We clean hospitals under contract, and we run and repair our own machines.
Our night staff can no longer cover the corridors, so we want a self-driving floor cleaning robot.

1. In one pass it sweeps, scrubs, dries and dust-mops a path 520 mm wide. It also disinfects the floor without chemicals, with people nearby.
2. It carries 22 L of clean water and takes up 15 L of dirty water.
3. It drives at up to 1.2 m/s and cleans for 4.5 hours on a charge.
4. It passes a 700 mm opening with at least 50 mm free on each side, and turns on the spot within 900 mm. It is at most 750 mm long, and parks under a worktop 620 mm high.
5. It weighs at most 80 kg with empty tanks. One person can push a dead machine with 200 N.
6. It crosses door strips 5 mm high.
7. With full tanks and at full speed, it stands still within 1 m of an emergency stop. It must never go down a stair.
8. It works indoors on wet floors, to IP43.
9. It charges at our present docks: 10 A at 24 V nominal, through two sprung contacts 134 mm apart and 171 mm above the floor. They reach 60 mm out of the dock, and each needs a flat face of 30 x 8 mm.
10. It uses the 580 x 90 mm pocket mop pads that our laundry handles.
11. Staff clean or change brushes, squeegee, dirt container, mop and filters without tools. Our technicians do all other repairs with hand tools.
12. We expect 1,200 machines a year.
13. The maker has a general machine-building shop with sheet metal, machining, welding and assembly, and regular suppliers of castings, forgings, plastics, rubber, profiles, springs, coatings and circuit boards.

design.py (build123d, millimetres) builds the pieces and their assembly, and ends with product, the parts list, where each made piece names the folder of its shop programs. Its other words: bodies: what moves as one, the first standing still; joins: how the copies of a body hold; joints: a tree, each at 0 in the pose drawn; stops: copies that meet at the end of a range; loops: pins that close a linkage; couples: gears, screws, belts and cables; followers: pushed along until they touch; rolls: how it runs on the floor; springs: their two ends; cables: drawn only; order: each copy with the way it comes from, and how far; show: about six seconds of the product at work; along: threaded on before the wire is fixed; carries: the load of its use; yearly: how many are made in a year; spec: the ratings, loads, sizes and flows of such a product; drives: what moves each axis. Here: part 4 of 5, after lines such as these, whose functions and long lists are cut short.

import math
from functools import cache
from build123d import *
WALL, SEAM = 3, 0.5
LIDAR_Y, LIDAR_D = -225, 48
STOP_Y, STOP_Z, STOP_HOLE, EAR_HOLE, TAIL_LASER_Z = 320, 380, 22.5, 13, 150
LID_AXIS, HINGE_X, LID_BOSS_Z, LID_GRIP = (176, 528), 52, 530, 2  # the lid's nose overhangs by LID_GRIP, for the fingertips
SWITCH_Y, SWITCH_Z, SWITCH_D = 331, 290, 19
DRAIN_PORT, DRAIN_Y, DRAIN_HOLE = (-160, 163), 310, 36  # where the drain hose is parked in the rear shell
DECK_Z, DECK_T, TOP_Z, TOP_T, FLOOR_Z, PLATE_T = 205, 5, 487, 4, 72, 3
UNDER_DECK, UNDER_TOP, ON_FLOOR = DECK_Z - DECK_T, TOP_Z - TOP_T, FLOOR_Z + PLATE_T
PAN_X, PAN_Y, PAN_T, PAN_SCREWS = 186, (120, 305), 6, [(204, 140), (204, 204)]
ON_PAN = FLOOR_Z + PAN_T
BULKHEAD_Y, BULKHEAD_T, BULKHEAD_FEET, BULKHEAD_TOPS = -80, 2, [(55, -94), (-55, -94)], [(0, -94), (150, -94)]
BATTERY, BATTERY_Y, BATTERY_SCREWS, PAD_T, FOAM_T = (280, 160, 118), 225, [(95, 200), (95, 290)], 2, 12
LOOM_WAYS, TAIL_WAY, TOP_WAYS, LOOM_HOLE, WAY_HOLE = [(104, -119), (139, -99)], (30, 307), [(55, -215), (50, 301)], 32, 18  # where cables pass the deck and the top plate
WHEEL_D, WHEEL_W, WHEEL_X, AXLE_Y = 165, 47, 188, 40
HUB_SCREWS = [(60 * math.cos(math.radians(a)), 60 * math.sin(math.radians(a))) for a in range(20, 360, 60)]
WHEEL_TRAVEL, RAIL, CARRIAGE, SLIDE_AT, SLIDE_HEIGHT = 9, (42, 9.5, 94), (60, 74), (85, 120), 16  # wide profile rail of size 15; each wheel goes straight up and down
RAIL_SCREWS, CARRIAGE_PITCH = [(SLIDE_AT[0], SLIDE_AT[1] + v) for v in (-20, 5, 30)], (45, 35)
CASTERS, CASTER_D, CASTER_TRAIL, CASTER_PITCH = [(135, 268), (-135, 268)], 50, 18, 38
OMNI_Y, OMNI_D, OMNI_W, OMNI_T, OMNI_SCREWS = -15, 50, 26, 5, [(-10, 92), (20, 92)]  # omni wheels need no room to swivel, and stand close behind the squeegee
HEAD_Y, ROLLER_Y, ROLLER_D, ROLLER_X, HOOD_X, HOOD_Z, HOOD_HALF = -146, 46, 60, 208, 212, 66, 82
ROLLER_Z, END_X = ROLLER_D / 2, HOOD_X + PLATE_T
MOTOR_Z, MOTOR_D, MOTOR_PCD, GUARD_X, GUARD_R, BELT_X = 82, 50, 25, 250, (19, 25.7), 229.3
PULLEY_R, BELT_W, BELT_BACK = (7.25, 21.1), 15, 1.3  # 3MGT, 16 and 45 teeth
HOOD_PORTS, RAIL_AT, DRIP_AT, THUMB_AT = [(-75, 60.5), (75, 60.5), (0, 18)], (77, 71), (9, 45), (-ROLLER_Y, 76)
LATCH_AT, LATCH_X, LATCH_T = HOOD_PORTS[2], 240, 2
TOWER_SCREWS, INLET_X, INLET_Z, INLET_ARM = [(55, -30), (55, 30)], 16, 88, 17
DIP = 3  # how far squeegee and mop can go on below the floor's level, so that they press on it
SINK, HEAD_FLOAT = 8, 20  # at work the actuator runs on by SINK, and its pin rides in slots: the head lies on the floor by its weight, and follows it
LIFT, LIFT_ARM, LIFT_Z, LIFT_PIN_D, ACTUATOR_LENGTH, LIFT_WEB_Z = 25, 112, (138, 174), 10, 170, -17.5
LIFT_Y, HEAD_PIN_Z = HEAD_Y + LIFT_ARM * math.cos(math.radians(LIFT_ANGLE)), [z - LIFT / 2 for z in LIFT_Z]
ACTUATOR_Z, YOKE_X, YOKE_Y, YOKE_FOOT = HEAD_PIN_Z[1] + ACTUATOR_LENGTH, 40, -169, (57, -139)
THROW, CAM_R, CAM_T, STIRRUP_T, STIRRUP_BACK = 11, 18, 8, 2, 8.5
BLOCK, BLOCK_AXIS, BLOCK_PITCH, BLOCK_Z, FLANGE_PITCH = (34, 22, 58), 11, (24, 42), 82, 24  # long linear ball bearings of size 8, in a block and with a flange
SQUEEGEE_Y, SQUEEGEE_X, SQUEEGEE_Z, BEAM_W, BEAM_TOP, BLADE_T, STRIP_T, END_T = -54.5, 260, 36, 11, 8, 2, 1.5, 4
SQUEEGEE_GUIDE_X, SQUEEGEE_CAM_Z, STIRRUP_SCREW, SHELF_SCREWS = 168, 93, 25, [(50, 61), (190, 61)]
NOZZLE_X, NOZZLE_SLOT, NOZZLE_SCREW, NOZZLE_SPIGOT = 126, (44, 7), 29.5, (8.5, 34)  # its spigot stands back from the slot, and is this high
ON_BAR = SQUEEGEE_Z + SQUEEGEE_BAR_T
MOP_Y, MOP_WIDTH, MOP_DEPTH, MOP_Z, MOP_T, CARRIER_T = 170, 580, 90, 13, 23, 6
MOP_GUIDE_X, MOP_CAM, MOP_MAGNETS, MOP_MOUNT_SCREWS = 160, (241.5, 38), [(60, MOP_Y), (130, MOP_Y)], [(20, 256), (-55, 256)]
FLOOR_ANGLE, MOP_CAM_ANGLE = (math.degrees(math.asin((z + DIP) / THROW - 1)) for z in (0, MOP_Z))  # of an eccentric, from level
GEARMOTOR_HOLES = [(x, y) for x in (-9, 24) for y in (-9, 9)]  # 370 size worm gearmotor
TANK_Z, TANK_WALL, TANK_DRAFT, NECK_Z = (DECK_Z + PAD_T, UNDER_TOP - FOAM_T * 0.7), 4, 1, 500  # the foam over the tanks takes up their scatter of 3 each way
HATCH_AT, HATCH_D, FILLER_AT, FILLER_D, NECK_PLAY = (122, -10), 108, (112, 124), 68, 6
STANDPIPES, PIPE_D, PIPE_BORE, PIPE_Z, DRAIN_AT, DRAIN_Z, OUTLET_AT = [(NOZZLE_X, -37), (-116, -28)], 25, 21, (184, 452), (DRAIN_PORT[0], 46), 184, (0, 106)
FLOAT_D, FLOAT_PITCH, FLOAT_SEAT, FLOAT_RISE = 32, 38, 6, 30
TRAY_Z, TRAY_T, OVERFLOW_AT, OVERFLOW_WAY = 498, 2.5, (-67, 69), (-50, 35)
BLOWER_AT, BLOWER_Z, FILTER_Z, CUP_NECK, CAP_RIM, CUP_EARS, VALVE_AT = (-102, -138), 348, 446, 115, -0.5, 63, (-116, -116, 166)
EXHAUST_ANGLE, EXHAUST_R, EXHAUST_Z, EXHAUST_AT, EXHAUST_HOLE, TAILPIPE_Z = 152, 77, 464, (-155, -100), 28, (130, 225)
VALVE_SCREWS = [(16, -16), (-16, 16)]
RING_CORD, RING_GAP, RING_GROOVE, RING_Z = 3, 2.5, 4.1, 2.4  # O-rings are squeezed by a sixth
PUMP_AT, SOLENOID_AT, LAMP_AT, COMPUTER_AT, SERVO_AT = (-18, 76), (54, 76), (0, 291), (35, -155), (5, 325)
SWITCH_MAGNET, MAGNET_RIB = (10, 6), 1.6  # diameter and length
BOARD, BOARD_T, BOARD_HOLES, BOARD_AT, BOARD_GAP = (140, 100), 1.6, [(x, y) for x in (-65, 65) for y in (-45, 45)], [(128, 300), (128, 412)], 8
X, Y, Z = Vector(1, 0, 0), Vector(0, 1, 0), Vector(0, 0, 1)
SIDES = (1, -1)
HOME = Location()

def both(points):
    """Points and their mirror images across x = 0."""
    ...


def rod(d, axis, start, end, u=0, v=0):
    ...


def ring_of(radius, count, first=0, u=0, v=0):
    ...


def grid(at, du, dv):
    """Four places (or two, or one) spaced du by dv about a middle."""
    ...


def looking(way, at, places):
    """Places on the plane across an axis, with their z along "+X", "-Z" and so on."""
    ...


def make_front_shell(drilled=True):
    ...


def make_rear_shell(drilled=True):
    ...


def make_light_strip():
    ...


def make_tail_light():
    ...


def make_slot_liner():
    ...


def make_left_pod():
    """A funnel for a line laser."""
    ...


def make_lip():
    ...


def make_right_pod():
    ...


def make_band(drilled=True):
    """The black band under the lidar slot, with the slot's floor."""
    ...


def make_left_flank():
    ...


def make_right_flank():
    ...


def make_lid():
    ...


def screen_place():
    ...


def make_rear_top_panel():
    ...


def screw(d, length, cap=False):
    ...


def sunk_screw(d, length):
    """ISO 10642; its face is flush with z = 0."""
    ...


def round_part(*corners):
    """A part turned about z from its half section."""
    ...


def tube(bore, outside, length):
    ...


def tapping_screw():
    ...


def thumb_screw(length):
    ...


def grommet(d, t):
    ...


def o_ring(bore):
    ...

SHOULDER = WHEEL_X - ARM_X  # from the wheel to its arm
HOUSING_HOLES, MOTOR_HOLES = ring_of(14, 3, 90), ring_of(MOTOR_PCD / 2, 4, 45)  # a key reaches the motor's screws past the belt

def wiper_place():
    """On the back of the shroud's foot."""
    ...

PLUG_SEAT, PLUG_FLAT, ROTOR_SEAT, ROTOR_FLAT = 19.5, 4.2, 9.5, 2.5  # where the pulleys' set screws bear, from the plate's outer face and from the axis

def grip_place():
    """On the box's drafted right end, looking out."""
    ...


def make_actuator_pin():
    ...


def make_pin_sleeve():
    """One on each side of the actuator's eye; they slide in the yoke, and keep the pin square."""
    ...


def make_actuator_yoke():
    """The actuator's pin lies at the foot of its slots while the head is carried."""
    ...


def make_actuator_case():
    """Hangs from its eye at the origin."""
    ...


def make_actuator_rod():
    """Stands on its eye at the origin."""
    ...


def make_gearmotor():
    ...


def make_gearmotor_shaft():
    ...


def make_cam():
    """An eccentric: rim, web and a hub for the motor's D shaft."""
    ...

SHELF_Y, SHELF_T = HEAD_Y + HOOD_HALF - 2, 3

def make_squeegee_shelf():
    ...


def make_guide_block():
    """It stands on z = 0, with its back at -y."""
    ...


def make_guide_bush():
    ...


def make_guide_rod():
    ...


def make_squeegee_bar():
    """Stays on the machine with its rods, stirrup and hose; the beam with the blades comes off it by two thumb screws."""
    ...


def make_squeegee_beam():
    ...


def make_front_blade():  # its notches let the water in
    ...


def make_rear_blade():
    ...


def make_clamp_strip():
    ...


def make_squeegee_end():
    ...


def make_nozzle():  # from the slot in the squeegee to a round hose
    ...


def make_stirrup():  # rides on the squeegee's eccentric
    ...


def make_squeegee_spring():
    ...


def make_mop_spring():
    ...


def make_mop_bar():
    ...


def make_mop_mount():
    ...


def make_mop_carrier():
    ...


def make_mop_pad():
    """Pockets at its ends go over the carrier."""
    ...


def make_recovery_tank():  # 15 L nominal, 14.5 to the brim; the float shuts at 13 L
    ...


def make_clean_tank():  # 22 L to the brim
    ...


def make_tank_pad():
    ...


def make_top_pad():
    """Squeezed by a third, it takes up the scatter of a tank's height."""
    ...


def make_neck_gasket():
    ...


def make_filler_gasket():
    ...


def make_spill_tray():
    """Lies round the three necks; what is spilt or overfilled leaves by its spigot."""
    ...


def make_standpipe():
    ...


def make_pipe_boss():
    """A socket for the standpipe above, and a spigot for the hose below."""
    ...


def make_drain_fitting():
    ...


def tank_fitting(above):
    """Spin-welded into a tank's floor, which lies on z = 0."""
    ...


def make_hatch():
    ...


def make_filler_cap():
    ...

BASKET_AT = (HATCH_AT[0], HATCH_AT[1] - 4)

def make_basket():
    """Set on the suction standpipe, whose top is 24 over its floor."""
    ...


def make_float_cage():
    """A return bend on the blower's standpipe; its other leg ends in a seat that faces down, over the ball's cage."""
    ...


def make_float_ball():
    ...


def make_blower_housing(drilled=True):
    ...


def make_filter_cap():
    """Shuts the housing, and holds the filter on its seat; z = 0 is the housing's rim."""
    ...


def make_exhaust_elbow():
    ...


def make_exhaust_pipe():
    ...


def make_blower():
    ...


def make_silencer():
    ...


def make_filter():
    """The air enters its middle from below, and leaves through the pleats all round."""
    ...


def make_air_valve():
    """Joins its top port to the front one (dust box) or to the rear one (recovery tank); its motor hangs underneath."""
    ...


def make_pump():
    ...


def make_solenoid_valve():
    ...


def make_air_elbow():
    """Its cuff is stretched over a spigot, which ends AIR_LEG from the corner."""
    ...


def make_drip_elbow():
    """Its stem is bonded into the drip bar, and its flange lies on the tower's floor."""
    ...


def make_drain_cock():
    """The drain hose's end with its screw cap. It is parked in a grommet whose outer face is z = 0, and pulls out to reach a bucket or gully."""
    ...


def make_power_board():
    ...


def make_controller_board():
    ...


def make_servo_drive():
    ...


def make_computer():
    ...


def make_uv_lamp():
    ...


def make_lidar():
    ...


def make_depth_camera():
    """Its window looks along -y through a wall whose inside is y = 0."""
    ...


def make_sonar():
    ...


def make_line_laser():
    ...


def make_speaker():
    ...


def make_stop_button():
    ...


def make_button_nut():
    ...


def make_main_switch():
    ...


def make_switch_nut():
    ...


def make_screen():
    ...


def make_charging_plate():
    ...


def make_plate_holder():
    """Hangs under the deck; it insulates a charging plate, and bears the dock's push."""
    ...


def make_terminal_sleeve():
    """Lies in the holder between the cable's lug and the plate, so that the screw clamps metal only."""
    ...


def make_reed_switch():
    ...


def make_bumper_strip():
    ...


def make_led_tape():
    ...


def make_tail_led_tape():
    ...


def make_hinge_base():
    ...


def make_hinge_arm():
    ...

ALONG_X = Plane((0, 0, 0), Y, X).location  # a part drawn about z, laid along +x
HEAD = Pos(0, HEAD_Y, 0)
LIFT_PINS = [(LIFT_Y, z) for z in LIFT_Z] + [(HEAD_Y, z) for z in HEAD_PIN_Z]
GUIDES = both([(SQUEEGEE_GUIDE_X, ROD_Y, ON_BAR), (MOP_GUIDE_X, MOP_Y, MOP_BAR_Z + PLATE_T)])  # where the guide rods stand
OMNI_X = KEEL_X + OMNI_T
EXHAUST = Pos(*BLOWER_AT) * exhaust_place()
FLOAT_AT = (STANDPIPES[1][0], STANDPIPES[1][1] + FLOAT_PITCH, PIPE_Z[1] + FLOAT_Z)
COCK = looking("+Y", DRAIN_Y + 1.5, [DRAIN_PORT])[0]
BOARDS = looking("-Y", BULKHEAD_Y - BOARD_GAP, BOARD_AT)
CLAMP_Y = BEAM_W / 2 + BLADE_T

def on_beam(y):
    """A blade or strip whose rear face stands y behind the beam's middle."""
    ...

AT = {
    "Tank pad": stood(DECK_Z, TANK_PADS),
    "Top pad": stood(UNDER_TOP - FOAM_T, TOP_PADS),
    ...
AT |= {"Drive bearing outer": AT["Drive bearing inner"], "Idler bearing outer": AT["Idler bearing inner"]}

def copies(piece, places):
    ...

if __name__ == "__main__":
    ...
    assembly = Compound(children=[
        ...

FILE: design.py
        HOME * make_actuator_yoke(),  # Actuator yoke-1
        *copies(screw(5, 8), AT["Yoke screw"]),  # Yoke screw
        Pos(0, HEAD_Y, ACTUATOR_Z) * ALONG_X * make_actuator_pin(),  # Actuator pin-1
        *copies(make_pin_sleeve(), AT["Pin sleeve"]),  # Pin sleeve
        Pos(0, HEAD_Y, ACTUATOR_Z) * make_actuator_case(),  # Actuator case-1
        Pos(0, HEAD_Y, HEAD_PIN_Z[1]) * make_actuator_rod(),  # Actuator rod-1
        *copies(make_gearmotor(), AT["Gearmotor"]),  # Gearmotor
        *copies(make_gearmotor_shaft(), AT["Gearmotor shaft"]),  # Gearmotor shaft
        *copies(screw(3, 8), AT["Gearmotor screw"]),  # Gearmotor screw
        *copies(make_cam(), AT["Cam"]),  # Cam
        *copies(tube(5.92, 12, 1), AT["Cam clip"]),  # Cam clip
        *copies(make_guide_block(), AT["Guide block"]),  # Guide block
        *copies(screw(4, 10), AT["Block screw"]),  # Block screw
        *copies(make_guide_bush(), AT["Guide bush"]),  # Guide bush
        *copies(screw(3, 10), AT["Bush screw"]),  # Bush screw
        *copies(make_guide_rod(), AT["Guide rod"]),  # Guide rod
        *copies(sunk_screw(4, 12), AT["Rod screw"]),  # Rod screw
        *copies(screw(4, 12, True), AT["Mop screw"]),  # Mop screw
        HOME * make_squeegee_shelf(),  # Squeegee shelf-1
        *copies(screw(4, 10), AT["Shelf screw"]),  # Shelf screw
        *copies(make_squeegee_spring(), AT["Squeegee spring"]),  # Squeegee spring
        Pos(0, SQUEEGEE_Y, 0) * make_squeegee_bar(),  # Squeegee bar-1
        *copies(thumb_screw(12), AT["Squeegee screw"]),  # Squeegee screw
        Pos(0, SQUEEGEE_Y, 0) * make_squeegee_beam(),  # Squeegee beam-1
        on_beam(-BEAM_W / 2) * make_front_blade(),  # Front blade-1
        on_beam(CLAMP_Y) * make_rear_blade(),  # Rear blade-1
        *copies(make_clamp_strip(), AT["Clamp strip"]),  # Clamp strip
        *copies(screw(3, 8), AT["Blade screw"]),  # Blade screw
        *copies(make_squeegee_end(), AT["Squeegee end"]),  # Squeegee end
        *copies(screw(3, 10), AT["End screw"]),  # End screw
        Pos(NOZZLE_X, SQUEEGEE_Y, ON_BAR) * make_nozzle(),  # Nozzle-1
        *copies(screw(3, 8), AT["Nozzle screw"]),  # Nozzle screw
        *copies(screw(3, 6), AT["Port screw"]),  # Port screw
        Pos(0, SQUEEGEE_Y, 0) * make_stirrup(),  # Stirrup-1
        *copies(screw(3, 6), AT["Beam screw"]),  # Beam screw
        HOME * make_mop_mount(),  # Mop mount-1
        *copies(screw(4, 8), AT["Mount screw"]),  # Mount screw
        *copies(make_mop_spring(), AT["Mop spring"]),  # Mop spring
        HOME * make_mop_bar(),  # Mop bar-1
        HOME * make_mop_carrier(),  # Mop carrier-1
        *copies(round_part((0, 0), (5, 0), (5, 6), (0, 6)), AT["Mop magnet"]),  # Mop magnet
        HOME * make_mop_pad(),  # Mop pad-1
        Pos(*LAMP_AT, FLOOR_Z) * make_uv_lamp(),  # UV lamp-1
        *copies(screw(4, 8), AT["Lamp screw"]),  # Lamp screw
        HOME * make_recovery_tank(),  # Recovery tank-1
        HOME * make_clean_tank(),  # Clean tank-1
        *copies(make_tank_pad(), AT["Tank pad"]),  # Tank pad
        *copies(make_top_pad(), AT["Top pad"]),  # Top pad
        *copies(make_neck_gasket(), AT["Neck gasket"]),  # Neck gasket
        Pos(*FILLER_AT, UNDER_TOP - FOAM_T) * make_filler_gasket(),  # Filler gasket-1
        HOME * make_spill_tray(),  # Spill tray-1
        *copies(make_pipe_boss(), AT["Pipe boss"]),  # Pipe boss
        *copies(make_standpipe(), AT["Standpipe"]),  # Standpipe
        Pos(*OUTLET_AT, TANK_Z[0]) * tank_fitting(30),  # Strainer-1
        Pos(*DRAIN_AT, TANK_Z[0]) * make_drain_fitting(),  # Drain fitting-1
        *copies(make_hatch(), AT["Hatch"]),  # Hatch
        *copies(o_ring(92), AT["Hatch ring"]),  # Hatch ring
        Pos(*FILLER_AT, NECK_Z - RING_Z) * o_ring(52),  # Filler ring-1
        Pos(*FILLER_AT, NECK_Z) * make_filler_cap(),  # Filler cap-1
        Pos(*BASKET_AT, PIPE_Z[1] - 24) * make_basket(),  # Basket-1
        Pos(*STANDPIPES[1], PIPE_Z[1]) * make_float_cage(),  # Float cage-1
        Pos(FLOAT_AT) * make_float_ball(),  # Float ball-1
        *copies(round_part((0, -4), (12, -4), (12, 0), (10, 0), (10, DECK_T + 2), (0, DECK_T + 2)), AT["Level sensor"]),  # Level sensor
        Pos(*BLOWER_AT, 0) * make_blower_housing(),  # Blower housing-1
        *copies(screw(4, 8), AT["Cup screw"]),  # Cup screw
        Pos(*BLOWER_AT, BLOWER_Z) * make_blower(),  # Blower-1
        *copies(screw(4, 10), AT["Blower screw"]),  # Blower screw
        Pos(*BLOWER_AT, BLOWER_Z) * make_silencer(),  # Silencer-1
        Pos(*BLOWER_AT, FILTER_Z) * make_filter(),  # Filter-1
        Pos(*BLOWER_AT, TOP_Z + WALL) * make_filter_cap(),  # Filter cap-1
        Pos(*BLOWER_AT, TOP_Z + WALL - RING_Z) * o_ring(99),  # Filter ring-1
        *copies(thumb_screw(12), AT["Cap screw"]),  # Cap screw
        EXHAUST * make_exhaust_elbow(),  # Exhaust elbow-1
        Pos(*EXHAUST_AT, TAILPIPE_Z[0]) * make_exhaust_pipe(),  # Exhaust pipe-1
        Pos(*EXHAUST_AT, DECK_Z) * grommet(EXHAUST_HOLE, DECK_T),  # Exhaust grommet-1
        Pos(VALVE_AT) * make_air_valve(),  # Air valve-1
        *copies(screw(4, 10), AT["Valve screw"]),  # Valve screw
        *copies(make_air_elbow(), AT["Air elbow"]),  # Air elbow
        Pos(*PUMP_AT, ON_FLOOR) * make_pump(),  # Pump-1
        Pos(*SOLENOID_AT, ON_FLOOR) * make_solenoid_valve(),  # Solenoid valve-1
        *copies(screw(4, 8), AT["Pump screw"]),  # Pump screw
        BOARDS[0] * make_power_board(),  # Power board-1
        BOARDS[1] * make_controller_board(),  # Controller board-1
        *copies(tube(3, 4.2, BOARD_GAP), AT["Standoff"]),  # Standoff
        *copies(screw(3, 6), AT["Board screw"]),  # Board screw
        looking("-Y", BULKHEAD_Y - BULKHEAD_T, [SERVO_AT])[0] * make_servo_drive(),  # Servo drive-1
        *copies(screw(4, 6), AT["Servo screw"]),  # Servo screw
        Pos(*COMPUTER_AT, UNDER_TOP) * make_computer(),  # Computer-1
        *copies(screw(4, 8), AT["Computer screw"]),  # Computer screw
        *copies(grommet(LOOM_HOLE, DECK_T), AT["Loom grommet"]),  # Loom grommet
        Pos(*TAIL_WAY, DECK_Z) * grommet(WAY_HOLE, DECK_T),  # Tail grommet-1
        Pos(*OVERFLOW_AT, DECK_Z) * grommet(WAY_HOLE, DECK_T),  # Hose grommet-1
        *copies(grommet(WAY_HOLE, TOP_T), AT["Top grommet"]),  # Top grommet
        HEAD * Pos(INLET_X, DRIP_AT[0], INLET_Z) * make_drip_elbow(),  # Drip elbow-1
        Pos(*OVERFLOW_WAY, ON_FLOOR) * grommet(14, PLATE_T),  # Overflow grommet-1
        COCK * Pos(0, 0, -1.5) * grommet(DRAIN_HOLE, WALL),  # Drain grommet-1
        COCK * make_drain_cock(),  # Drain cock-1
        Pos(0, LIDAR_Y, UNDER_DECK) * make_lidar(),  # Lidar-1
        *copies(screw(4, 8), AT["Lidar screw"]),  # Lidar screw
        *copies(make_depth_camera(), AT["Depth camera"]),  # Depth camera
        *copies(tapping_screw(), AT["Camera screw"]),  # Camera screw
        *copies(make_sonar(), AT["Sonar"]),  # Sonar
        *copies(make_line_laser(), AT["Line laser"]),  # Line laser
        *copies(make_speaker(), AT["Speaker"]),  # Speaker
        Pos(0, STOP_Y, STOP_Z) * make_stop_button(),  # Stop button-1
        Pos(0, STOP_Y, STOP_Z) * make_button_nut(),  # Button nut-1
        Pos(0, SWITCH_Y, SWITCH_Z) * make_main_switch(),  # Main switch-1
        Pos(0, SWITCH_Y, SWITCH_Z) * make_switch_nut(),  # Switch nut-1
        screen_place() * make_screen(),  # Screen-1
        *copies(make_reed_switch(), AT["Reed switch"]),  # Reed switch
        *copies(screw(3, 6), AT["Switch screw"]),  # Switch screw
        *copies(rod(SWITCH_MAGNET[0], "Z", 0, SWITCH_MAGNET[1]), AT["Switch magnet"]),  # Switch magnet
        *copies(make_charging_plate(), AT["Charging plate"]),  # Charging plate
        *copies(make_plate_holder(), AT["Plate holder"]),  # Plate holder
        *copies(screw(4, 40, True), AT["Holder screw"]),  # Holder screw
        *copies(make_terminal_sleeve(), AT["Terminal sleeve"]),  # Terminal sleeve
        *copies(screw(4, 20), AT["Terminal screw"]),  # Terminal screw
        HOME * make_band(),  # Band-1
        *copies(screw(4, 8), AT["Band screw"]),  # Band screw
        HOME * make_lip(),  # Lip-1
        *copies(screw(4, 8), AT["Lip screw"]),  # Lip screw
        HOME * make_left_pod(),  # Left pod-1
        HOME * make_right_pod(),  # Right pod-1
        HOME * make_bumper_strip(),  # Bumper strip-1
        HOME * make_front_shell(),  # Front shell-1
        HOME * make_slot_liner(),  # Slot liner-1
        *copies(screw(4, 12), AT["Liner screw"]),  # Liner screw
        *copies(screw(4, 8), AT["Ear screw"]),  # Ear screw
        HOME * make_rear_shell(),  # Rear shell-1
        *copies(screw(4, 8), AT["Shell screw"]),  # Shell screw
        HOME * make_led_tape(),  # LED tape-1
        HOME * make_light_strip(),  # Light strip-1
        HOME * make_tail_led_tape(),  # Tail LED tape-1
        HOME * make_tail_light(),  # Tail light-1
        HOME * make_left_flank(),  # Left flank-1
        HOME * make_right_flank(),  # Right flank-1
        *copies(screw(4, 8), AT["Flank foot screw"]),  # Flank foot screw
        *copies(screw(4, 8, True), AT["Flank screw"]),  # Flank screw
        HOME * make_rear_top_panel(),  # Rear top panel-1
        *copies(screw(4, 8, True), AT["Panel screw"]),  # Panel screw
        HOME * make_lid(),  # Lid-1
        *copies(make_hinge_base(), AT["Hinge base"]),  # Hinge base
        *copies(make_hinge_arm(), AT["Hinge arm"]),  # Hinge arm
        *copies(screw(4, 8), AT["Hinge screw"]),  # Hinge screw
        *copies(tapping_screw(), AT["Lid screw"]),  # Lid screw
    ])


# ---------------------------------------------------------------- the product

def every(*names):
    return [f"{name}-{k + 1}" for name in names for k in range(len(AT.get(name, [HOME])))]


def share(k, *names, of=2):
    """The k-th of equal shares of the copies of each piece: one side, one end, one caster."""
    return [c for name in names for n in [len(every(name)) // of] for c in every(name)[k * n:(k + 1) * n]]


def made(material, finish):
    return {"material": material, "finish": finish}


def bought(name, finish=None, grams=None, **more):
    return {key: value for key, value in {"bought": name, "finish": finish, "grams": grams, **more}.items() if value}


def thread(d, pitch, start, end, male=False):
    return {"male": male, "d": d, "pitch": pitch, "from": start, "to": end}


def tapped(d, places, start, end):
    return [thread(d, {3: 0.5, 4: 0.7, 5: 0.8}[d], (*p, start), (*p, end)) for p in places]


def knurled(length):
    return bought(f"knurled thumb screw M4x{length}", "stainless steel", 6, threads=[thread(4, 0.7, (0, 0, 0), (0, 0, -length), True)])


STEEL, STRONG, STAINLESS, AL = "mild steel S235", "structural steel S355", "stainless steel 304", "aluminium 6063-T6"
POWDER, SILVER, BLACK, DARK = "#232426 paint", "#bdbbc0 paint", "#121214 plastic", "#2e2f32 plastic"
HUB_MOTOR = "servo hub motor 6.5 inch 24 V 150 W with 1024-line encoder, 5 N m holding brake and tyre"
SCRUB_MOTOR = "brushless motor 24 V 150 W 3000 rpm with Hall sensors and built-in driver"
SWEEP_MOTOR = "brushless motor 24 V 60 W 3000 rpm with Hall sensors and built-in driver"
ACTUATOR = "linear actuator 24 V 500 N 33 mm, self-locking, with Hall feedback and limit switches, IP66"
GEARMOTOR = "worm gear motor 24 V 6 W 15 rpm 2 N m, self-locking, with Hall encoder and park switch"
HINGE = "concealed gooseneck torque hinge 2.2 N m"
WHEEL_SLIDE = "wide miniature profile rail guide size 15, long sealed carriage, rail 94 tapped from behind, stainless"
FLOAT = "ball float shut-off with return bend for 25 mm pipe"
MOTOR_THREADS = tapped(3, MOTOR_HOLES, -PLATE_T, -PLATE_T - 7)

PIECES = {
    "Deck": made(STEEL, POWDER),
    "Keel": made(STRONG, POWDER),
    "Battery pan": made(STEEL, POWDER),
    "Bulkhead": made("aluminium 5052-H32", "aluminium"),
    "Top plate": made(STEEL, POWDER),
    "Post": made(STEEL, "zinc steel"),
    "Post screw": bought("ISO7380 M5x12"),
    "Keel screw": bought("ISO7380 M5x8"),
    "Pan screw": bought("ISO7380 M5x12"),
    "Bulkhead screw": bought("ISO7380 M4x8"),
    "Battery": bought("LiFePO4 battery pack 25.6 V 40 Ah with protection board, switch input, thermistor and 50 A fuse", "#1f4f8f plastic", 9500, threads=tapped(5, both(BATTERY_SCREWS), 0, 10)),
    "Battery screw": bought("ISO7380 M5x12"),
    "Clinch nut": bought("CLINCH M4"),
    "Caster nut": bought("CLINCH M5"),
    "Caster plate": bought("swivel caster 50 mm, 40 kg", "zinc steel", 70),
    "Caster fork": bought("swivel caster 50 mm, 40 kg", "zinc steel", 70),
    "Caster wheel": bought("swivel caster 50 mm, 40 kg", "dark grey plastic", 50),
    "Caster screw": bought("ISO7380 M5x8"),
    "Omni bracket": made(STRONG, POWDER),
    "Bracket screw": bought("ISO7380 M5x12"),
    "Omni wheel": bought("double omni wheel 50 mm with ball bearings, bore 8, 30 kg", "dark grey plastic", 60, material="PA6"),
    "Omni axle": bought("shoulder screw ISO 7379 8x30 M6, stainless", "stainless steel", 20, threads=[thread(6, 1, (0, 0, 0), (0, 0, -11), True)]),
    "Omni nut": bought("ISO4032 M6"),
    "Wheel rail": bought(WHEEL_SLIDE, "stainless steel", 270, threads=[thread(5, 0.8, (0, 0, z - SLIDE_AT[1]), (-8, 0, z - SLIDE_AT[1])) for _, z in RAIL_SCREWS]),
    "Wheel carriage": bought(WHEEL_SLIDE, "stainless steel", 215, threads=[thread(4, 0.7, (-SLIDE_HEIGHT, *p), (4.5 - SLIDE_HEIGHT, *p)) for p in grid((0, 0), *CARRIAGE_PITCH)]),
    "Rail screw": bought("ISO10642 M5x12"),
    "Wheel arm": made(STRONG, POWDER),
    "Right wheel arm": made(STRONG, POWDER),
    "Carriage screw": bought("ISO7380 M4x10"),

    "Hub stator": bought(HUB_MOTOR, "steel", 1500, threads=[thread(16, 1.5, (0, 0, -SHOULDER - 15), (0, 0, -SHOULDER), True)]),
    "Hub rotor": bought(HUB_MOTOR, "black paint", 1400, threads=tapped(4, HUB_SCREWS, WHEEL_W - 3, WHEEL_W - 8.5)),
    "Tyre": bought(HUB_MOTOR, "black rubber", 380, material="rubber NR"),
    "Hub screw": bought("ISO7380 M4x5"),
    "Axle nut": bought("ISO4035 M16x1.5"),
    "Wheel spring": made("spring steel", "zinc steel"),
    "Spring guide": made(STAINLESS, "stainless steel"),
    "Droop ring": made("rubber NR", "black rubber"),
    "Bump sleeve": made("TPU", "black rubber"),
    "Guide washer": bought("DIN 440 large washer 5.5x18x2", "zinc steel", 3, material="mild steel S235"),
    "Guide bolt": bought("ISO4762 M5x100"),
    "Hood": made(AL, "black anodised aluminium"),
    "Side plate": made(STEEL, POWDER),
    "Hood screw": bought("ISO7380 M4x12"),
    "Wiper": made("rubber NR", "dark grey rubber"),
    "Box rail": made(STAINLESS, "#55575a paint"),
    "Drip bar": made(STAINLESS, "stainless steel"),
    "Drip plug": bought("ISO4026 M6x10"),
    "Bearing housing": made("aluminium 6061-T6", "aluminium"),
    "Housing screw": bought("ISO7380 M3x10"),
    "Drive bearing inner": bought("BEARING 6800"),
    "Drive bearing outer": bought("BEARING 6800"),
    "Lip seal": bought("shaft seal 12x16x3 NBR", "black rubber", 1, material="rubber NBR"),
    "Drive plug": made("stainless steel 303", "stainless steel"),
    "Roller pulley": bought("toothed pulley 3MGT for a belt of 15, 45 teeth, bore 10", "aluminium", 60, threads=[thread(4, 0.7, (PULLEY_R[1], 0, PLUG_SEAT), (5, 0, PLUG_SEAT))]),
    "Pulley screw": bought("ISO4026 M4x10"),
    "Scrub motor": bought(SCRUB_MOTOR, "black paint", 890, threads=MOTOR_THREADS),
    "Scrub rotor": bought(SCRUB_MOTOR, "steel", 160),
    "Sweep motor": bought(SWEEP_MOTOR, "black paint", 560, threads=MOTOR_THREADS),
    "Sweep rotor": bought(SWEEP_MOTOR, "steel", 160),
    "Motor pulley": bought("toothed pulley 3MGT for a belt of 15, 16 teeth, bore 6", "aluminium", 8, threads=[thread(3, 0.5, (PULLEY_R[0], 0, ROTOR_SEAT), (3, 0, ROTOR_SEAT))]),
    "Pinion screw": bought("ISO4026 M3x4"),
    "Motor screw": bought("ISO7380 M3x8"),
    "Belt": bought("toothed belt GT3 234-3MGT-15", "black rubber", 9, material="rubber CR"),
    "Belt guard": made("ABS", DARK),
    "Guard screw": bought("ISO7380 M3x6"),
    "Scrub roller": bought("tufted scrubbing brush roller 60x416, stiff nylon on PP", "#3a3c40 plastic", 420, material="PP"),
    "Sweep roller": bought("tufted sweeping brush roller 60x416, soft nylon on PP", "#2a2a2c plastic", 380, material="PP"),
    "Idler bearing inner": bought("BEARING 608"),
    "Idler bearing outer": bought("BEARING 608"),
    "Idler pin": bought("grooved pin ISO 8741 8x24, stainless", "stainless steel", 9, material="stainless steel 303"),
    "Sweep cap": made("ABS", DARK),
    "Scrub cap": made("ABS", DARK),
    "Latch post": bought("hexagon standoff M4x25, male and female, stainless", "stainless steel", 8, material=STAINLESS,
        threads=[thread(4, 0.7, (0, 0, 0), (0, 0, -8), True), *tapped(4, [(0, 0)], LATCH_X - END_X, LATCH_X - END_X - 9)]),
    "Cap latch": made(STAINLESS, "stainless steel"),
    "Thumb screw": knurled(8),
    "Dust box": made("PC", DARK),
    "Box grip": made("acetal (POM)", DARK),
    "Grip screw": bought("ISO7380 M4x12", "stainless steel"),
    "Grip nut": bought("ISO4032 M4"),
    "Box cover": made("PC", DARK),
    "Dust filter": bought("washable pleated panel filter 130x30x8 in a soft frame", "white plastic", 12, material="TPE"),
    "Dust duct": made("ABS", DARK),
    "Box hook": made("ABS", DARK),
    "Head tower": made(STEEL, POWDER),
    "Tower screw": bought("ISO7380 M4x8"),
    "Lift arm": made(STEEL, POWDER),
    "Lift bush": bought("flanged polymer plain bush 10x12x4", "#d8c860 plastic", 1, material="acetal (POM)"),
    "Lift pin": made("stainless steel 420", "stainless steel"),
    "E-clip": bought("DIN6799 8"),
    "Actuator yoke": made(STEEL, POWDER),
    "Yoke screw": bought("ISO7380 M5x8"),
    "Actuator pin": made("stainless steel 420", "stainless steel"),
    "Pin sleeve": made("acetal (POM)", "white plastic"),
    "Actuator case": bought(ACTUATOR, "aluminium", 520),
    "Actuator rod": bought(ACTUATOR, "aluminium", 110),
    "Gearmotor": bought(GEARMOTOR, "zinc steel", 160, threads=tapped(3, GEARMOTOR_HOLES, 0, -6)),
    "Gearmotor shaft": bought(GEARMOTOR, "steel", 10),
    "Gearmotor screw": bought("ISO7380 M3x8"),
    "Cam": made("acetal (POM)", "white plastic"),
    "Cam clip": bought("push-on shaft clip 6, stainless", "stainless steel", 0.6, material="stainless spring steel 301"),
    "Guide block": bought("long linear ball bearing block SC8LUU, stainless, sealed", "aluminium", 100, threads=[thread(4, 0.7, (x, -BLOCK_AXIS, z), (x, 8 - BLOCK_AXIS, z)) for x, z in grid((0, BLOCK[2] / 2), *BLOCK_PITCH)]),
    "Block screw": bought("ISO7380 M4x10"),
    "Guide bush": bought("long flanged linear ball bearing LMH8LUU, stainless, sealed", "stainless steel", 45),
    "Bush screw": bought("ISO7380 M3x10"),
    "Guide rod": bought("linear shaft 8 h6 x 100, hardened stainless, one end tapped M4", "stainless steel", 38, threads=tapped(4, [(0, 0)], 0, 12)),
    "Rod screw": bought("ISO10642 M4x12"),
    "Mop screw": bought("ISO4762 M4x12"),
    "Squeegee shelf": made(STRONG, POWDER),
    "Shelf screw": bought("ISO7380 M4x10"),
    "Squeegee spring": made(STAINLESS, "stainless steel"),
    "Squeegee bar": made(STAINLESS, "stainless steel"),
    "Squeegee screw": knurled(12),
    "Squeegee beam": made(AL, "black anodised aluminium"),
    "Front blade": made("rubber NR", "dark grey rubber"),
    "Rear blade": made("rubber NR", "dark grey rubber"),
    "Clamp strip": made(STAINLESS, "stainless steel"),
    "Blade screw": bought("ISO7380 M3x8"),
    "Squeegee end": made("acetal (POM)", DARK),
    "End screw": bought("ISO7380 M3x10"),
    "Nozzle": made("ABS", DARK),
    "Nozzle screw": bought("ISO7380 M3x8"),
    "Port screw": bought("ISO7380 M3x6"),
    "Stirrup": made(STAINLESS, "stainless steel"),
    "Beam screw": bought("ISO7380 M3x6"),
    "Mop mount": made(STEEL, POWDER),
    "Mount screw": bought("ISO7380 M4x8"),
    "Mop spring": made(STAINLESS, "stainless steel"),
    "Mop bar": made(STEEL, POWDER),
    "Mop carrier": made("ABS", DARK),
    "Mop magnet": bought("MAGNET 10x6"),
    "Mop pad": bought("microfibre pocket mop pad 580x90", "#66788a fabric", 140, material="fabric"),
    "UV lamp": bought("far-UVC excimer lamp module 222 nm 24 V 15 W with filter, quartz window and inverter", "aluminium", 700),
    "Lamp screw": bought("ISO7380 M4x8"),
    "Recovery tank": made("HDPE", "#6d7076 plastic"),
    "Clean tank": made("HDPE", "#dfe6ec plastic"),
    "Tank pad": made("rubber EPDM", "black rubber"),
    "Top pad": made("foam", "dark grey foam"),
    "Neck gasket": made("foam", "dark grey foam"),
    "Filler gasket": made("foam", "dark grey foam"),
    "Spill tray": made("ABS", DARK),
    "Pipe boss": bought("spin-weld tank fitting with a socket for 25 mm pipe and a 25 mm hose spigot", "white plastic", 9, material="HDPE"),
    "Standpipe": made("HDPE", "#6d7076 plastic"),
    "Strainer": bought("spin-weld tank outlet with strainer, barb 6", "white plastic", 8, material="HDPE"),
    "Drain fitting": bought("spin-weld tank elbow with a 25 mm hose spigot", "white plastic", 12, material="HDPE"),
    "Hatch": made("copolyester", "clear"),
    "Hatch ring": bought("ORING 92x3", material="silicone"),
    "Filler ring": bought("ORING 52x3", material="silicone"),
    "Filler cap": made("PP", "#2f6fc0 plastic"),
    "Basket": made("PP", "#d8b020 plastic"),
    "Float cage": bought(FLOAT, "white plastic", 25, material="PP"),
    "Float ball": bought(FLOAT, "#d8b020 plastic", 4, material="PP"),
    "Level sensor": bought("ultrasonic tank level sensor 5 V", "black plastic", 12, material="ABS"),
    "Blower housing": made("ABS", DARK),
    "Cup screw": bought("ISO7380 M4x8"),
    "Blower": bought("brushless wet-and-dry vacuum blower 24 V 250 W 15 kPa with sealed motor and driver", "aluminium", 750, threads=tapped(4, ring_of(30, 3), 0, 8)),
    "Blower screw": bought("ISO7380 M4x10"),
    "Silencer": made("foam", "dark grey foam"),
    "Filter": bought("radial HEPA H13 filter cartridge 103x44 with gasket", "white plastic", 60, material="PP"),
    "Filter cap": made("ABS", DARK),
    "Cap screw": knurled(12),
    "Exhaust elbow": bought("solvent-weld elbow 25 mm with hose spigot", "dark grey plastic", 9, material="ABS"),
    "Exhaust pipe": made("HDPE", "#6d7076 plastic"),
    "Exhaust grommet": bought("rubber grommet 28x5", "black rubber", 3, material="rubber EPDM"),
    "Filter ring": bought("ORING 99x3", material="silicone"),
    "Air valve": bought("motorised three-way changeover valve DN20 24 V 4 W", "dark grey plastic", 330, threads=tapped(4, VALVE_SCREWS, UNDER_DECK - VALVE_AT[2], UNDER_DECK - VALVE_AT[2] - 8)),
    "Valve screw": bought("ISO7380 M4x10", "stainless steel"),
    "Pump": bought("diaphragm metering pump 24 V 6 W 0.3 L/min", "black plastic", 260, threads=tapped(4, grid((0, 0), 60, 0), 0, 7)),
    "Solenoid valve": bought("water solenoid valve 24 V 4 W, normally closed", "white plastic", 95, threads=tapped(4, grid((0, 0), 0, 18), 0, 7)),
    "Pump screw": bought("ISO7380 M4x8"),
    "Power board": made("FR4", "green"),
    "Controller board": made("FR4", "green"),
    "Standoff": bought("STANDOFF M3x8"),
    "Board screw": bought("ISO7380 M3x6"),
    "Servo drive": bought("dual hub servo drive 24 V 2 x 15 A, CANopen, with brake outputs", "black paint", 430),
    "Servo screw": bought("ISO7380 M4x6"),
    "Computer": bought("fanless navigation computer 12 V 20 W with Wi-Fi and 4G radio", "aluminium", 620, threads=tapped(4, grid((0, 0), 100, 60), 0, -8)),
    "Computer screw": bought("ISO7380 M4x8"),
    "Loom grommet": bought("rubber grommet 32x5", "black rubber", 4, material="rubber EPDM"),
    "Tail grommet": bought("rubber grommet 18x5", "black rubber", 2, material="rubber EPDM"),
    "Hose grommet": bought("rubber grommet 18x5", "black rubber", 2, material="rubber EPDM"),
    "Top grommet": bought("rubber grommet 18x4", "black rubber", 2, material="rubber EPDM"),
    "Air elbow": bought("hose elbow 25 mm with cuff", "black rubber", 14, material="rubber EPDM"),
    "Drip elbow": bought("flanged stem elbow 4 mm with barb", "white plastic", 6, material="PVC"),
    "Overflow grommet": bought("rubber grommet 14x3", "black rubber", 1, material="rubber EPDM"),
    "Drain grommet": bought("rubber grommet 36x3", "black rubber", 4, material="rubber EPDM"),
    "Drain cock": bought("drain hose end 25 mm with screw cap", "black plastic", 18, material="PP"),
    "Lidar": bought("time-of-flight lidar 50 m 12 V 2 W", "black plastic", 170),
    "Lidar screw": bought("ISO7380 M4x8"),
    "Depth camera": bought("depth camera USB 5 V 2 W", "black plastic", 70, material="ABS"),
    "Camera screw": bought("TAPPING 3.5x13"),
    "Sonar": bought("ultrasonic range sensor 5 V", "dark grey plastic", 9, material="ABS"),
    "Line laser": bought("line laser range sensor 5 V", "black plastic", 12, material="ABS"),
    "Speaker": bought("speaker 8 ohm 3 W 37 mm", "#9a9a9a plastic", 25, material="ABS"),
    "Stop button": bought("emergency stop button 22 mm, latching, two break contacts 24 V 5 A", "#c0281e plastic", 30, material="PA6", threads=[thread(22, 1, (0, 0, 0), (0, -14, 0), True)]),
    "Button nut": bought("panel nut M22x1", "nickel", 8, material="brass C360", threads=[thread(22, 1, (0, -WALL, 0), (0, -WALL - 4, 0))]),
    "Main switch": bought("latching push switch 19 mm IP65 24 V 2 A", "black plastic", 14, material="PA6", threads=[thread(SWITCH_D, 1, (0, 0, 0), (0, -12, 0), True)]),
    "Switch nut": bought("panel nut M19x1", "nickel", 3, material="brass C360", threads=[thread(SWITCH_D, 1, (0, -WALL, 0), (0, -WALL - 3, 0))]),
    "Screen": bought("touch screen 7 inch 12 V 4 W", "black glass", 240, material="glass"),
    "Reed switch": bought("reed switch in a flanged case", "black plastic", 4, material="ABS"),
    "Switch screw": bought("ISO7380 M3x6"),
    "Switch magnet": bought("MAGNET 10x6"),
    "Charging plate": made("copper", "nickel"),
    "Plate holder": made("acetal (POM)", "white plastic"),
    "Holder screw": bought("ISO4762 M4x40"),
    "Terminal sleeve": bought("round spacer 6 x 4.2 x 14, nickel-plated brass", "nickel", 2, material="brass C360"),
    "Terminal screw": bought("ISO7380 M4x20"),
    "Band": made("ABS", BLACK),
    "Band screw": bought("ISO7380 M4x8"),
    "Lip": made("ABS", SILVER),
    "Lip screw": bought("ISO7380 M4x8"),
    "Left pod": made("ABS", SILVER),
    "Right pod": made("ABS", SILVER),
    "Bumper strip": bought("safety edge switch strip 13 mm, self-adhesive", "#dcdcde plastic", 45, material="TPE"),
    "Front shell": made("ABS", BLACK),
    "Slot liner": made("ABS", BLACK),
    "Liner screw": bought("ISO7380 M4x12"),
    "Ear screw": bought("ISO7380 M4x8"),
    "Rear shell": made("ABS", BLACK),
    "Shell screw": bought("ISO7380 M4x8"),
    "LED tape": bought("side-mount RGB LED tape 5 V 3 W, front", "white plastic", 14, material="PC"),
    "Light strip": made("PC", "#7a5fd0 plastic"),
    "Tail LED tape": bought("side-mount RGB LED tape 5 V 3 W, rear", "white plastic", 12, material="PC"),
    "Tail light": made("PC", "white plastic"),
    "Left flank": made("ABS", SILVER),
    "Right flank": made("ABS", SILVER),
    "Flank foot screw": bought("ISO7380 M4x8"),
    "Flank screw": bought("ISO4762 M4x8", "blackened steel"),
    "Rear top panel": made("ABS", SILVER),
    "Panel screw": bought("ISO4762 M4x8"),
    "Lid": made("ABS", SILVER),
    "Hinge base": bought(HINGE, "zinc steel", 35),
    "Hinge arm": bought(HINGE, "zinc steel", 22),
    "Hinge screw": bought("ISO7380 M4x8"),
    "Lid screw": bought("TAPPING 3.5x13"),
}
for name, piece in PIECES.items():
    if "bought" not in piece:
        piece["folder"] = name.lower().replace(" ", "_")

LEFT_RIGHT, BRUSHES = ("left", "right"), ("scrub", "sweep")
CASTER_NAMES, ARMS = ("left caster", "right caster"), ("Wheel arm-1", "Right wheel arm-1")

BODIES = {"frame": ["Deck-1"]}
for k, side in enumerate(LEFT_RIGHT):
    BODIES[f"{side} arm"] = [ARMS[k], *share(k, "Wheel carriage", "Carriage screw", "Hub stator", "Axle nut")]
    BODIES[f"{side} omni wheel"] = share(k, "Omni wheel")
    BODIES[f"{side} wheel"] = share(k, "Hub rotor", "Tyre", "Hub screw")
for k, caster in enumerate(CASTER_NAMES):
    BODIES[f"{caster} fork"], BODIES[f"{caster} wheel"] = [f"Caster fork-{k + 1}"], [f"Caster wheel-{k + 1}"]
for k, arm in enumerate(("lower lift arm", "upper lift arm")):
    BODIES[arm] = share(k, "Lift arm", "Lift bush")
for k, brush in enumerate(BRUSHES):
    BODIES[f"{brush} roller"] = [f"{brush.title()} roller-1", *share(k, "Drive plug", "Drive bearing inner", "Roller pulley", "Pulley screw"), *share(1 - k, "Idler bearing outer")]
    BODIES[f"{brush} rotor"] = [f"{brush.title()} rotor-1", *share(k, "Motor pulley", "Pinion screw")]
BODIES |= {
    "head": every("Hood", "Wiper", "Side plate", "Hood screw", "Box rail", "Drip bar", "Drip plug", "Drip elbow", "Bearing housing", "Housing screw", "Drive bearing outer", "Lip seal",
        "Scrub motor", "Sweep motor", "Motor screw", "Belt", "Belt guard", "Guard screw", "Idler bearing inner", "Idler pin", "Sweep cap", "Scrub cap", "Latch post", "Cap latch", "Thumb screw",
        "Dust box", "Box grip", "Grip screw", "Grip nut", "Box cover", "Dust filter", "Box hook", "Dust duct", "Port screw", "Head tower", "Tower screw", "Squeegee shelf", "Shelf screw",
        "Guide block", "Block screw", "Squeegee spring")
    + share(0, "Gearmotor", "Gearmotor screw") + share(1, "Lift pin", "Reed switch", "Switch screw", "Switch magnet") + every("E-clip")[4:8] + every("Clinch nut")[6:] + ["Air elbow-2"],
    "actuator pin": every("Actuator pin", "Pin sleeve") + every("E-clip")[8:],
    "actuator": ["Actuator case-1"],
    "actuator rod": ["Actuator rod-1"],
    "squeegee": every("Squeegee bar", "Squeegee screw", "Squeegee beam", "Front blade", "Rear blade", "Clamp strip", "Blade screw", "Squeegee end", "End screw", "Stirrup", "Beam screw", "Nozzle",
        "Nozzle screw", "Rod screw") + share(0, "Guide rod"),
    "squeegee cam": share(0, "Gearmotor shaft", "Cam", "Cam clip"),
    "mop": every("Mop bar", "Mop carrier", "Mop magnet", "Mop pad", "Mop screw") + share(1, "Guide rod"),
    "mop cam": share(1, "Gearmotor shaft", "Cam", "Cam clip"),
    "float": ["Float ball-1"],
    "drain hose": ["Drain cock-1"],
    "lid": every("Lid", "Hinge arm", "Lid screw") + share(0, "Switch magnet"),
}


def joined(how, *pairs):
    """Joins of each copy on the left with the copy on the right, or with its share of them."""
    return [[a, b[k * len(b) // len(left)], how] for left, b in pairs for k, a in enumerate(left)]


def of(name, *numbers):
    return [f"{name}-{k}" for k in numbers]


# Machine screws go in with medium threadlocker, and the drip plugs with thread sealant
JOINS = joined(
    "press", (every("Lift bush"), every("Lift arm")), (every("Standoff"), every("Bulkhead")), (every("Clinch nut")[:6], every("Bulkhead")), (every("Clinch nut")[6:], every("Side plate")),
    (every("Caster nut"), every("Keel")), (every("Hatch ring"), every("Recovery tank")), (every("Filler ring", "Filter ring"), every("Clean tank", "Blower housing")),
    (every("Drive bearing outer"), every("Bearing housing")), (every("Drive bearing inner"), every("Drive plug")), (every("Lip seal"), every("Side plate")),
    (every("Idler bearing outer"), every("Sweep roller", "Scrub roller")), (every("Idler pin"), every("Sweep cap", "Scrub cap")), (every("Cam"), every("Gearmotor shaft")),
    (every("Dust filter"), every("Box cover")), (every("Loom grommet", "Tail grommet", "Hose grommet", "Exhaust grommet"), every("Deck")), (every("Exhaust pipe"), every("Exhaust grommet")),
    (every("Top grommet"), every("Top plate")), (every("Overflow grommet", "Drain grommet"), every("Keel", "Rear shell")), (every("Air elbow"), ["Pipe boss-2", "Dust duct-1", "Air valve-1"]),
    (every("Pin sleeve"), every("Actuator pin")), (every("Droop ring"), every("Spring guide")), (every("Bump sleeve"), every("Spring guide")),
) + joined(
    "glue", (every("Tank pad"), every("Deck")), (every("Top pad", "Neck gasket", "Filler gasket", "Spill tray"), every("Top plate")), (every("Mop magnet"), every("Mop carrier")),
    (every("Wiper", "Drip elbow"), every("Hood", "Drip bar")), (every("LED tape") + of("Sonar", 1, 2, 3, 4), every("Front shell")),
    (every("Tail LED tape") + of("Sonar", 5, 6) + of("Line laser", 5), every("Rear shell")), (every("Light strip", "Tail light"), every("LED tape", "Tail LED tape")),
    (of("Line laser", 1, 2, 3, 4), every("Left pod", "Right pod", "Left flank", "Right flank")), (every("Speaker"), every("Slot liner")),
    (every("Left pod", "Right pod", "Bumper strip"), every("Lip")), (every("Screen"), every("Rear top panel")), (every("Silencer", "Exhaust elbow"), every("Blower housing")),
    (every("Box cover"), every("Dust box")), (every("Box hook"), every("Box cover")), (every("Side plate"), every("Box rail")), (every("Level sensor"), every("Deck")),
    (every("Switch magnet"), every("Lid", "Box cover")),
) + joined(
    "weld", (every("Pipe boss", "Drain fitting"), every("Recovery tank")), (every("Standpipe"), every("Pipe boss")), (every("Strainer"), every("Clean tank")),
) + joined(
    "rests", (every("Hatch"), every("Recovery tank")), (every("Filler cap"), every("Clean tank")), (every("Filter"), every("Blower housing")), (every("Basket", "Float cage"), every("Standpipe")),
    (every("Tank pad"), every("Recovery tank", "Clean tank")),
) + joined("magnet", (every("Mop magnet"), every("Mop bar"))) + joined("snap", (every("Box hook"), every("Box rail")))
JOINS += joined("clamp", (every("Cam clip"), every("Gearmotor shaft")))  # the push-on clips bite into their shafts


def hinge(name, on, moves, at, axis=X, **more):
    return {"name": name, "type": "hinge", "on": on, "moves": moves, "at": list(at), "axis": list(axis), **more}


def slide(name, on, moves, at, travel, axis=Z, **more):
    return {"name": name, "type": "slide", "on": on, "moves": moves, "at": list(at), "axis": list(axis), "range": travel, **more}


JOINTS = [
    *(slide(f"{side} suspension", "frame", f"{side} arm", (s * (PAN_X - PAN_T - RAIL[1]), *SLIDE_AT), [-WHEEL_TRAVEL, WHEEL_TRAVEL]) for side, s in zip(LEFT_RIGHT, SIDES)),
    *(hinge(f"{side} omni roll", "frame", f"{side} omni wheel", (s * (OMNI_X + 15), OMNI_Y, OMNI_D / 2)) for side, s in zip(LEFT_RIGHT, SIDES)),
    *(hinge(f"{side} wheel", f"{side} arm", f"{side} wheel", (s * (WHEEL_X + WHEEL_W / 2), AXLE_Y, WHEEL_D / 2)) for side, s in zip(LEFT_RIGHT, SIDES)),
    *(hinge(f"{caster} swivel", "frame", f"{caster} fork", (x, y, FLOOR_Z - 10), Z) for caster, (x, y) in zip(CASTER_NAMES, CASTERS)),
    *(hinge(f"{caster} roll", f"{caster} fork", f"{caster} wheel", (x, y + CASTER_TRAIL, CASTER_D / 2)) for caster, (x, y) in zip(CASTER_NAMES, CASTERS)),
    hinge("lower lift arm", "frame", "lower lift arm", (0, *LIFT_PINS[0])),
    hinge("upper lift arm", "frame", "upper lift arm", (0, *LIFT_PINS[1])),
    hinge("head pivot", "lower lift arm", "head", (0, *LIFT_PINS[2])),
    slide("head float", "frame", "actuator pin", (0, HEAD_Y, ACTUATOR_Z), [0, HEAD_FLOAT], holds_by="load"),
    hinge("actuator pivot", "actuator pin", "actuator", (0, HEAD_Y, ACTUATOR_Z)),
    slide("head lift", "actuator", "actuator rod", (0, HEAD_Y, ACTUATOR_Z - 110), [-SINK, LIFT], after={"head float": 0}),
    *(hinge(f"{brush} roller", "head", f"{brush} roller", (0, HEAD_Y + s * ROLLER_Y, ROLLER_Z)) for brush, s in zip(BRUSHES, SIDES)),
    *(hinge(f"{brush} motor", "head", f"{brush} rotor", (s * HOOD_X, HEAD_Y, MOTOR_Z)) for brush, s in zip(BRUSHES, SIDES)),
    hinge("squeegee cam", "head", "squeegee cam", (0, SHELF_Y, SQUEEGEE_CAM_Z), Y, range=[-90 - FLOOR_ANGLE, 90 - FLOOR_ANGLE]),
    slide("squeegee lift", "head", "squeegee", (*GUIDES[0][:2], BLOCK_Z + BLOCK[2] / 2), [-DIP, 2 * THROW - DIP]),
    hinge("mop cam", "frame", "mop cam", (0, *MOP_CAM), Y, range=[-90 - MOP_CAM_ANGLE, 90 - MOP_CAM_ANGLE]),
    slide("mop lift", "frame", "mop", (*GUIDES[2][:2], ON_PAN + 22), [-MOP_Z - DIP, 2 * THROW - MOP_Z - DIP]),
    hinge("lid", "frame", "lid", (0, *LID_AXIS), -X, range=[0, 90], holds_by=["Hinge base-1", "Hinge arm-1"]),
    slide("float", "frame", "float", FLOAT_AT, [0, FLOAT_RISE], holds_by="load"),
    slide("drain hose", "frame", "drain hose", COCK.position, [0, 40], Y, comes_out=True, holds_by=["Drain grommet-1", "Drain cock-1"]),
]


def put(names, way=None, travel=40, **more):
    return {"put": names if isinstance(names, list) else [names], **({"from": list(way), "travel": travel} if way else {}), **more}


def screws(name, *numbers, travel=25):
    """Steps for screws, each put in along its own axis."""
    steps = {}
    for k in numbers or range(1, len(AT[name]) + 1):
        steps.setdefault(tuple(round(v, 3) + 0 for v in Plane(AT[name][k - 1]).z_dir), []).append(f"{name}-{k}")
    return [put(names, way, travel) for way, names in steps.items()]


def group(name, steps, way, travel=40, **more):
    return [{"group": name, "steps": steps}, put(f"@{name}", way, travel, **more)]


def numbers(name, k, parts=2):
    return [int(c.rpartition("-")[2]) for c in share(k, name, of=parts)]


def caster_steps(k):
    return [put(share(k, "Caster plate", "Caster fork", "Caster wheel"), -Z, 80), *screws("Caster screw", *numbers("Caster screw", k), travel=10)]


def omni_steps(k):
    out = X * SIDES[k]
    return [put(share(k, "Omni wheel"), -Z, 60), put(share(k, "Omni axle"), out, 50), put(share(k, "Omni nut"), -out, 15)]


def wheel_steps(k):
    out = X * SIDES[k]
    drive = [put(ARMS[k]), put(share(k, "Hub stator", "Hub rotor", "Tyre"), out, 30), *screws("Hub screw", *numbers("Hub screw", k)), put(share(k, "Axle nut"), -out, 18)]
    return [put(share(k, "Wheel rail", "Wheel carriage"), -Y, 80), *screws("Rail screw", *numbers("Rail screw", k)), *group(f"{LEFT_RIGHT[k]} drive", drive, -Y, 200),
        *screws("Carriage screw", *numbers("Carriage screw", k))]


def end_steps(k):
    """One end of the head: plate, bearings, motor and belt."""
    out, brush = X * SIDES[k], BRUSHES[k].title()
    bearings = list(zip(share(k, "Drive bearing inner"), share(k, "Drive bearing outer")))
    return group(f"{BRUSHES[k]} drive", [
        put(share(k, "Side plate")), put(f"Clinch nut-{7 + k}", -out, 10), put(share(k, "Lip seal"), -out, 10),
        *group(f"{BRUSHES[k]} bearings", [put(share(k, "Bearing housing")), *(put(list(rings), -out, 15) for rings in bearings[::-1])], out, 20),
        *screws("Housing screw", *numbers("Housing screw", k)), put(share(k, "Drive plug"), -out, 40), put(every(f"{brush} motor", f"{brush} rotor"), -out, 40),
            *screws("Motor screw", *numbers("Motor screw", k)),
        put(share(k, "Roller pulley"), out, 25), *screws("Pulley screw", k + 1), put(share(k, "Motor pulley"), out, 25), *screws("Pinion screw", k + 1),
        put(share(k, "Belt"), in_place="wound")], out, 140)  # the endless belt is laid over both pulleys before the motor is slid back in its slots


def eccentric_steps(k, way):
    return [put(share(k, "Gearmotor", "Gearmotor shaft"), -way, 30), *screws("Gearmotor screw", *numbers("Gearmotor screw", k)), put(share(k, "Cam"), way, 15), put(share(k, "Cam clip"), way, 10)]


def pin_steps(pin, clips):
    return [put(pin, X, 170), *(put(f"E-clip-{k}", -Plane(AT["E-clip"][k - 1]).y_dir, 14) for k in clips)]


def lift_arm_steps(k):
    return group(f"lift arm {k + 1}", [put(share(k, "Lift arm")), put(share(k, "Lift bush")[:2], X, 10), put(share(k, "Lift bush")[2:], -X, 10)], Z, 90)


def inward(name, *numbers):
    """Sensors go in from behind their windows."""
    return [put(f"{name}-{k}", Plane(AT[name][k - 1]).y_dir, 20) for k in numbers]


PAN = [
    put("Battery pan-1"), put(every("Guide bush"), Z, 50), *screws("Bush screw"), *caster_steps(0), *caster_steps(1), put("Mop mount-1", -Z), *screws("Mount screw"), *eccentric_steps(1, -Y),
    put("UV lamp-1", -Z), *screws("Lamp screw"), put(every("Mop spring"), -Z, 45), put("Mop bar-1", path=[[0, -16, 0], [0, 0, -80]]), put(share(1, "Guide rod"), Z, 110), *screws("Mop screw"),
    *wheel_steps(0), *wheel_steps(1), put("Battery-1", Y, 170), *screws("Battery screw"),
]
KEEL = [put("Keel-1"), *screws("Caster nut", travel=10), put(every("Omni bracket"), -Z), *screws("Bracket screw"), put("Overflow grommet-1", Z, 12), put(every("Pump", "Solenoid valve"), Z, 140), *screws("Pump screw")]
SQUEEGEE_BAR = [put("Squeegee bar-1"), put("Nozzle-1", Z), *screws("Nozzle screw"), put("Stirrup-1", Z), *screws("Beam screw", travel=10)]
SQUEEGEE = [
    put("Squeegee beam-1"), put("Front blade-1", -Y), put("Rear blade-1", Y), put("Clamp strip-1", -Y), put("Clamp strip-2", Y), *screws("Blade screw"), put("Squeegee end-1", X),
    put("Squeegee end-2", -X), *screws("End screw"),
]
HEAD_STEPS = [
    put("Hood-1"), put("Wiper-1", Plane(wiper_place()).y_dir, 25), put("Drip bar-1", (0, 0.4, -1), 60), put("Dust duct-1", Z), *screws("Port screw"), put("Reed switch-2", Z),
    *screws("Switch screw", 3, 4), *end_steps(0), put("Box rail-1", -X, 40), *end_steps(1), *screws("Hood screw"), put("Latch post-1", X), *screws("Drip plug"), put("Belt guard-1", X),
    put("Belt guard-2", -X), *screws("Guard screw", travel=40), put("Head tower-1", Z), *screws("Tower screw"), put("Drip elbow-1", Z, 45), put("Air elbow-2", Z, 20),
    *group("squeegee lift", [put("Squeegee shelf-1"), put(every("Guide block"), Y), *screws("Block screw"), *eccentric_steps(0, Y)], Y, 50), *screws("Shelf screw"), put(every("Squeegee spring"), -Z, 60),
    *group("squeegee bar", SQUEEGEE_BAR, Y, 60), put(share(0, "Guide rod"), Z, 110), *screws("Rod screw"),
    *lift_arm_steps(0), *pin_steps("Lift pin-3", (5, 6)), *lift_arm_steps(1), put(every("Actuator case", "Actuator rod"), Z, 30), *pin_steps("Lift pin-4", (7, 8)),
]
ELECTRICS = [put("Bulkhead-1"), *screws("Clinch nut", 1, 2, 3, 4, 5, 6, travel=10), put(every("Standoff"), Y, 12), put(every("Power board", "Controller board"), -Y),
    *screws("Board screw"), put("Servo drive-1", -Y), *screws("Servo screw")]
RECOVERY = [put("Recovery tank-1"), *(step for k in (0, 1) for step in group(f"standpipe {k + 1}", [put(share(k, "Pipe boss")), put(share(k, "Standpipe"), Z, 15)], -Z, 260)),
    put("Drain fitting-1", -Z), put("Basket-1", Z, 110), put(every("Float cage", "Float ball"), Z, 110)]
TOP = [put("Top plate-1"), put(every("Top grommet"), Z, 12), put(every("Top pad", "Neck gasket", "Filler gasket"), -Z), put("Spill tray-1", Z), put("Computer-1", -Z), *screws("Computer screw"),
    put("Reed switch-1", Z), *screws("Switch screw", 1, 2)]
BLOWER = [put("Blower housing-1"), put("Blower-1", Z, 180), *screws("Blower screw"), put("Silencer-1", Z, 150)]
LIP = [put("Lip-1"), put("Bumper strip-1", -Y, 220)]
FRONT_SHELL = [put("Front shell-1"), *inward("Depth camera", 1), *screws("Camera screw", 1, 2), *inward("Sonar", 1, 2, 3, 4), put("LED tape-1", -Y, 120), put("Light strip-1", -Y, 120)]
REAR_SHELL = [put("Rear shell-1"), *inward("Depth camera", 2), *screws("Camera screw", 3, 4), *inward("Sonar", 5, 6), *inward("Line laser", 5), put("Stop button-1", Y), put("Button nut-1", -Y),
    put("Main switch-1", Y), put("Switch nut-1", -Y), put("Drain grommet-1", Y), put("Tail LED tape-1", Y, 80), put("Tail light-1", Y, 80)]
DUST_BOX = [put("Box cover-1"), put("Switch magnet-2", -Z, 20), put(every("Box hook"), Z),
    *group("box", [put("Dust box-1"), put("Box grip-1", -X), put("Grip screw-1", Plane(grip_place()).z_dir), put("Grip nut-1", -Plane(grip_place()).z_dir, 12)], -Z),
    put("Dust filter-1", path=[[0, 0, -14], [0, 60, 0]])]  # it goes in, and comes out to be washed, by the box's mouth
ORDER = [
    put("Deck-1"), put(every("Post"), Z), *screws("Post screw", 1, 2, 3, 4), put(every("Level sensor"), -Z), put(every("Loom grommet", "Tail grommet", "Hose grommet", "Exhaust grommet"), Z, 12),
    put("Exhaust pipe-1", -Z, 40), put(every("Tank pad"), Z), put("Air valve-1", -Z, 60), *screws("Valve screw"), put("Air elbow-3", -Y, 20),
    put(every("Wheel spring"), -Z, 80), put(every("Bump sleeve"), -Z, 80), *group("pan", PAN, -Z, 220), *screws("Pan screw"),
    *[step for k in (0, 1) for step in group(f"guide {k + 1}", [put(share(k, "Guide bolt")), put(share(k, "Guide washer"), Z, 105), put(share(k, "Spring guide"), Z, 105),
        put(share(k, "Droop ring"), Z, 100)], -Z, 140)],
    *group("keel", KEEL, -Z, 220), *screws("Keel screw"), *omni_steps(0), *omni_steps(1),
    put("Lidar-1", -Z, 50), *screws("Lidar screw"), put(every("Plate holder"), -Z), *screws("Holder screw", travel=50),
    *group("lip", LIP, -Y, 240), *screws("Lip screw", travel=120), put("Band-1", Z, 100), *screws("Band screw"), put(every("Left pod", "Right pod"), -Y, 60), *inward("Line laser", 1, 2),
    put(every("Charging plate"), -Y, 50), put(every("Terminal sleeve"), Y, 20), *screws("Terminal screw"),
    *group("electrics", ELECTRICS, Z, 300), *screws("Bulkhead screw", 1, 2), put("Actuator yoke-1", Z, 150), *screws("Yoke screw"),
    *group("head", HEAD_STEPS, -Z, 360), put(every("Pin sleeve"), Z, 70), *pin_steps("Actuator pin-1", (9, 10)), *pin_steps("Lift pin-1", (1, 2)), *pin_steps("Lift pin-2", (3, 4)),
    *group("liner", [put("Slot liner-1"), *inward("Speaker", 1, 2)], Z, 300), *screws("Liner screw"),
    *group("recovery tank", RECOVERY, Z, 320), *group("clean tank", [put("Clean tank-1"), put("Strainer-1", -Z)], Z, 320), put("Air elbow-1", -Z, 14),
    *group("top", TOP, Z, 80), *screws("Post screw", 5, 6, 7, 8), *screws("Bulkhead screw", 3, 4),
    *group("blower", BLOWER, Z, 180), *screws("Cup screw"), put("Exhaust elbow-1", -Plane(EXHAUST).y_dir, 15),
    *group("front shell", FRONT_SHELL, -Y, 380), *group("rear shell", REAR_SHELL, Y, 260), *screws("Shell screw"), *screws("Ear screw"), put("Drain cock-1", Y, 60),
    *[step for k, flank in enumerate(every("Left flank", "Right flank")) for step in group(f"flank {k + 1}", [put(flank), *inward("Line laser", k + 3)], X * SIDES[k], 110)],
    *screws("Flank foot screw", travel=210), *screws("Flank screw"), put("Filter-1", Z, 60),
    *[step for plug, ring in zip(every("Filter cap", "Filler cap", "Hatch"), every("Filter ring", "Filler ring", "Hatch ring")) for step in group(plug.lower(),
        [put(plug), put(ring, in_place="opened")], Z, 60)], *screws("Cap screw"),
    *group("lid", [put("Lid-1"), put("Switch magnet-1", -Z, 12), *(put(share(k, "Hinge base", "Hinge arm"), -Z, 60) for k in (0, 1)), *screws("Lid screw")], Z, 70), *screws("Hinge screw"),
    *group("rear top", [put("Rear top panel-1"), put("Screen-1", Plane(screen_place()).z_dir)], None, path=[[0, 5, 0], [0, 0, 70]]), *screws("Panel screw", travel=60),
    *group("mop", [put("Mop carrier-1"), put(every("Mop magnet"), Z), put("Mop pad-1", in_place="opened")], -Z),
    *[step for k, brush in enumerate(("Sweep", "Scrub")) for step in (
        *group(f"{brush} roller", [put(f"{brush} roller-1"), put(share(k, "Idler bearing inner", "Idler bearing outer"), X * SIDES[k], 15)], X * SIDES[k], 500),
        *group(f"{brush} cap", [put(f"{brush} cap-1"), put(share(k, "Idler pin"), -X * SIDES[k], 25)], X * SIDES[k], 70))], put("Cap latch-1", X), *screws("Thumb screw"),
    *group("squeegee", SQUEEGEE, X, 560), *(put(share(k, "Squeegee screw"), path=[[0, 0, 13], [80 * side, 0, 0]]) for k, side in enumerate(SIDES)),
    *group("dust box", DUST_BOX, None, path=[[0, 0, 8], [0, -110, 0]]),
]
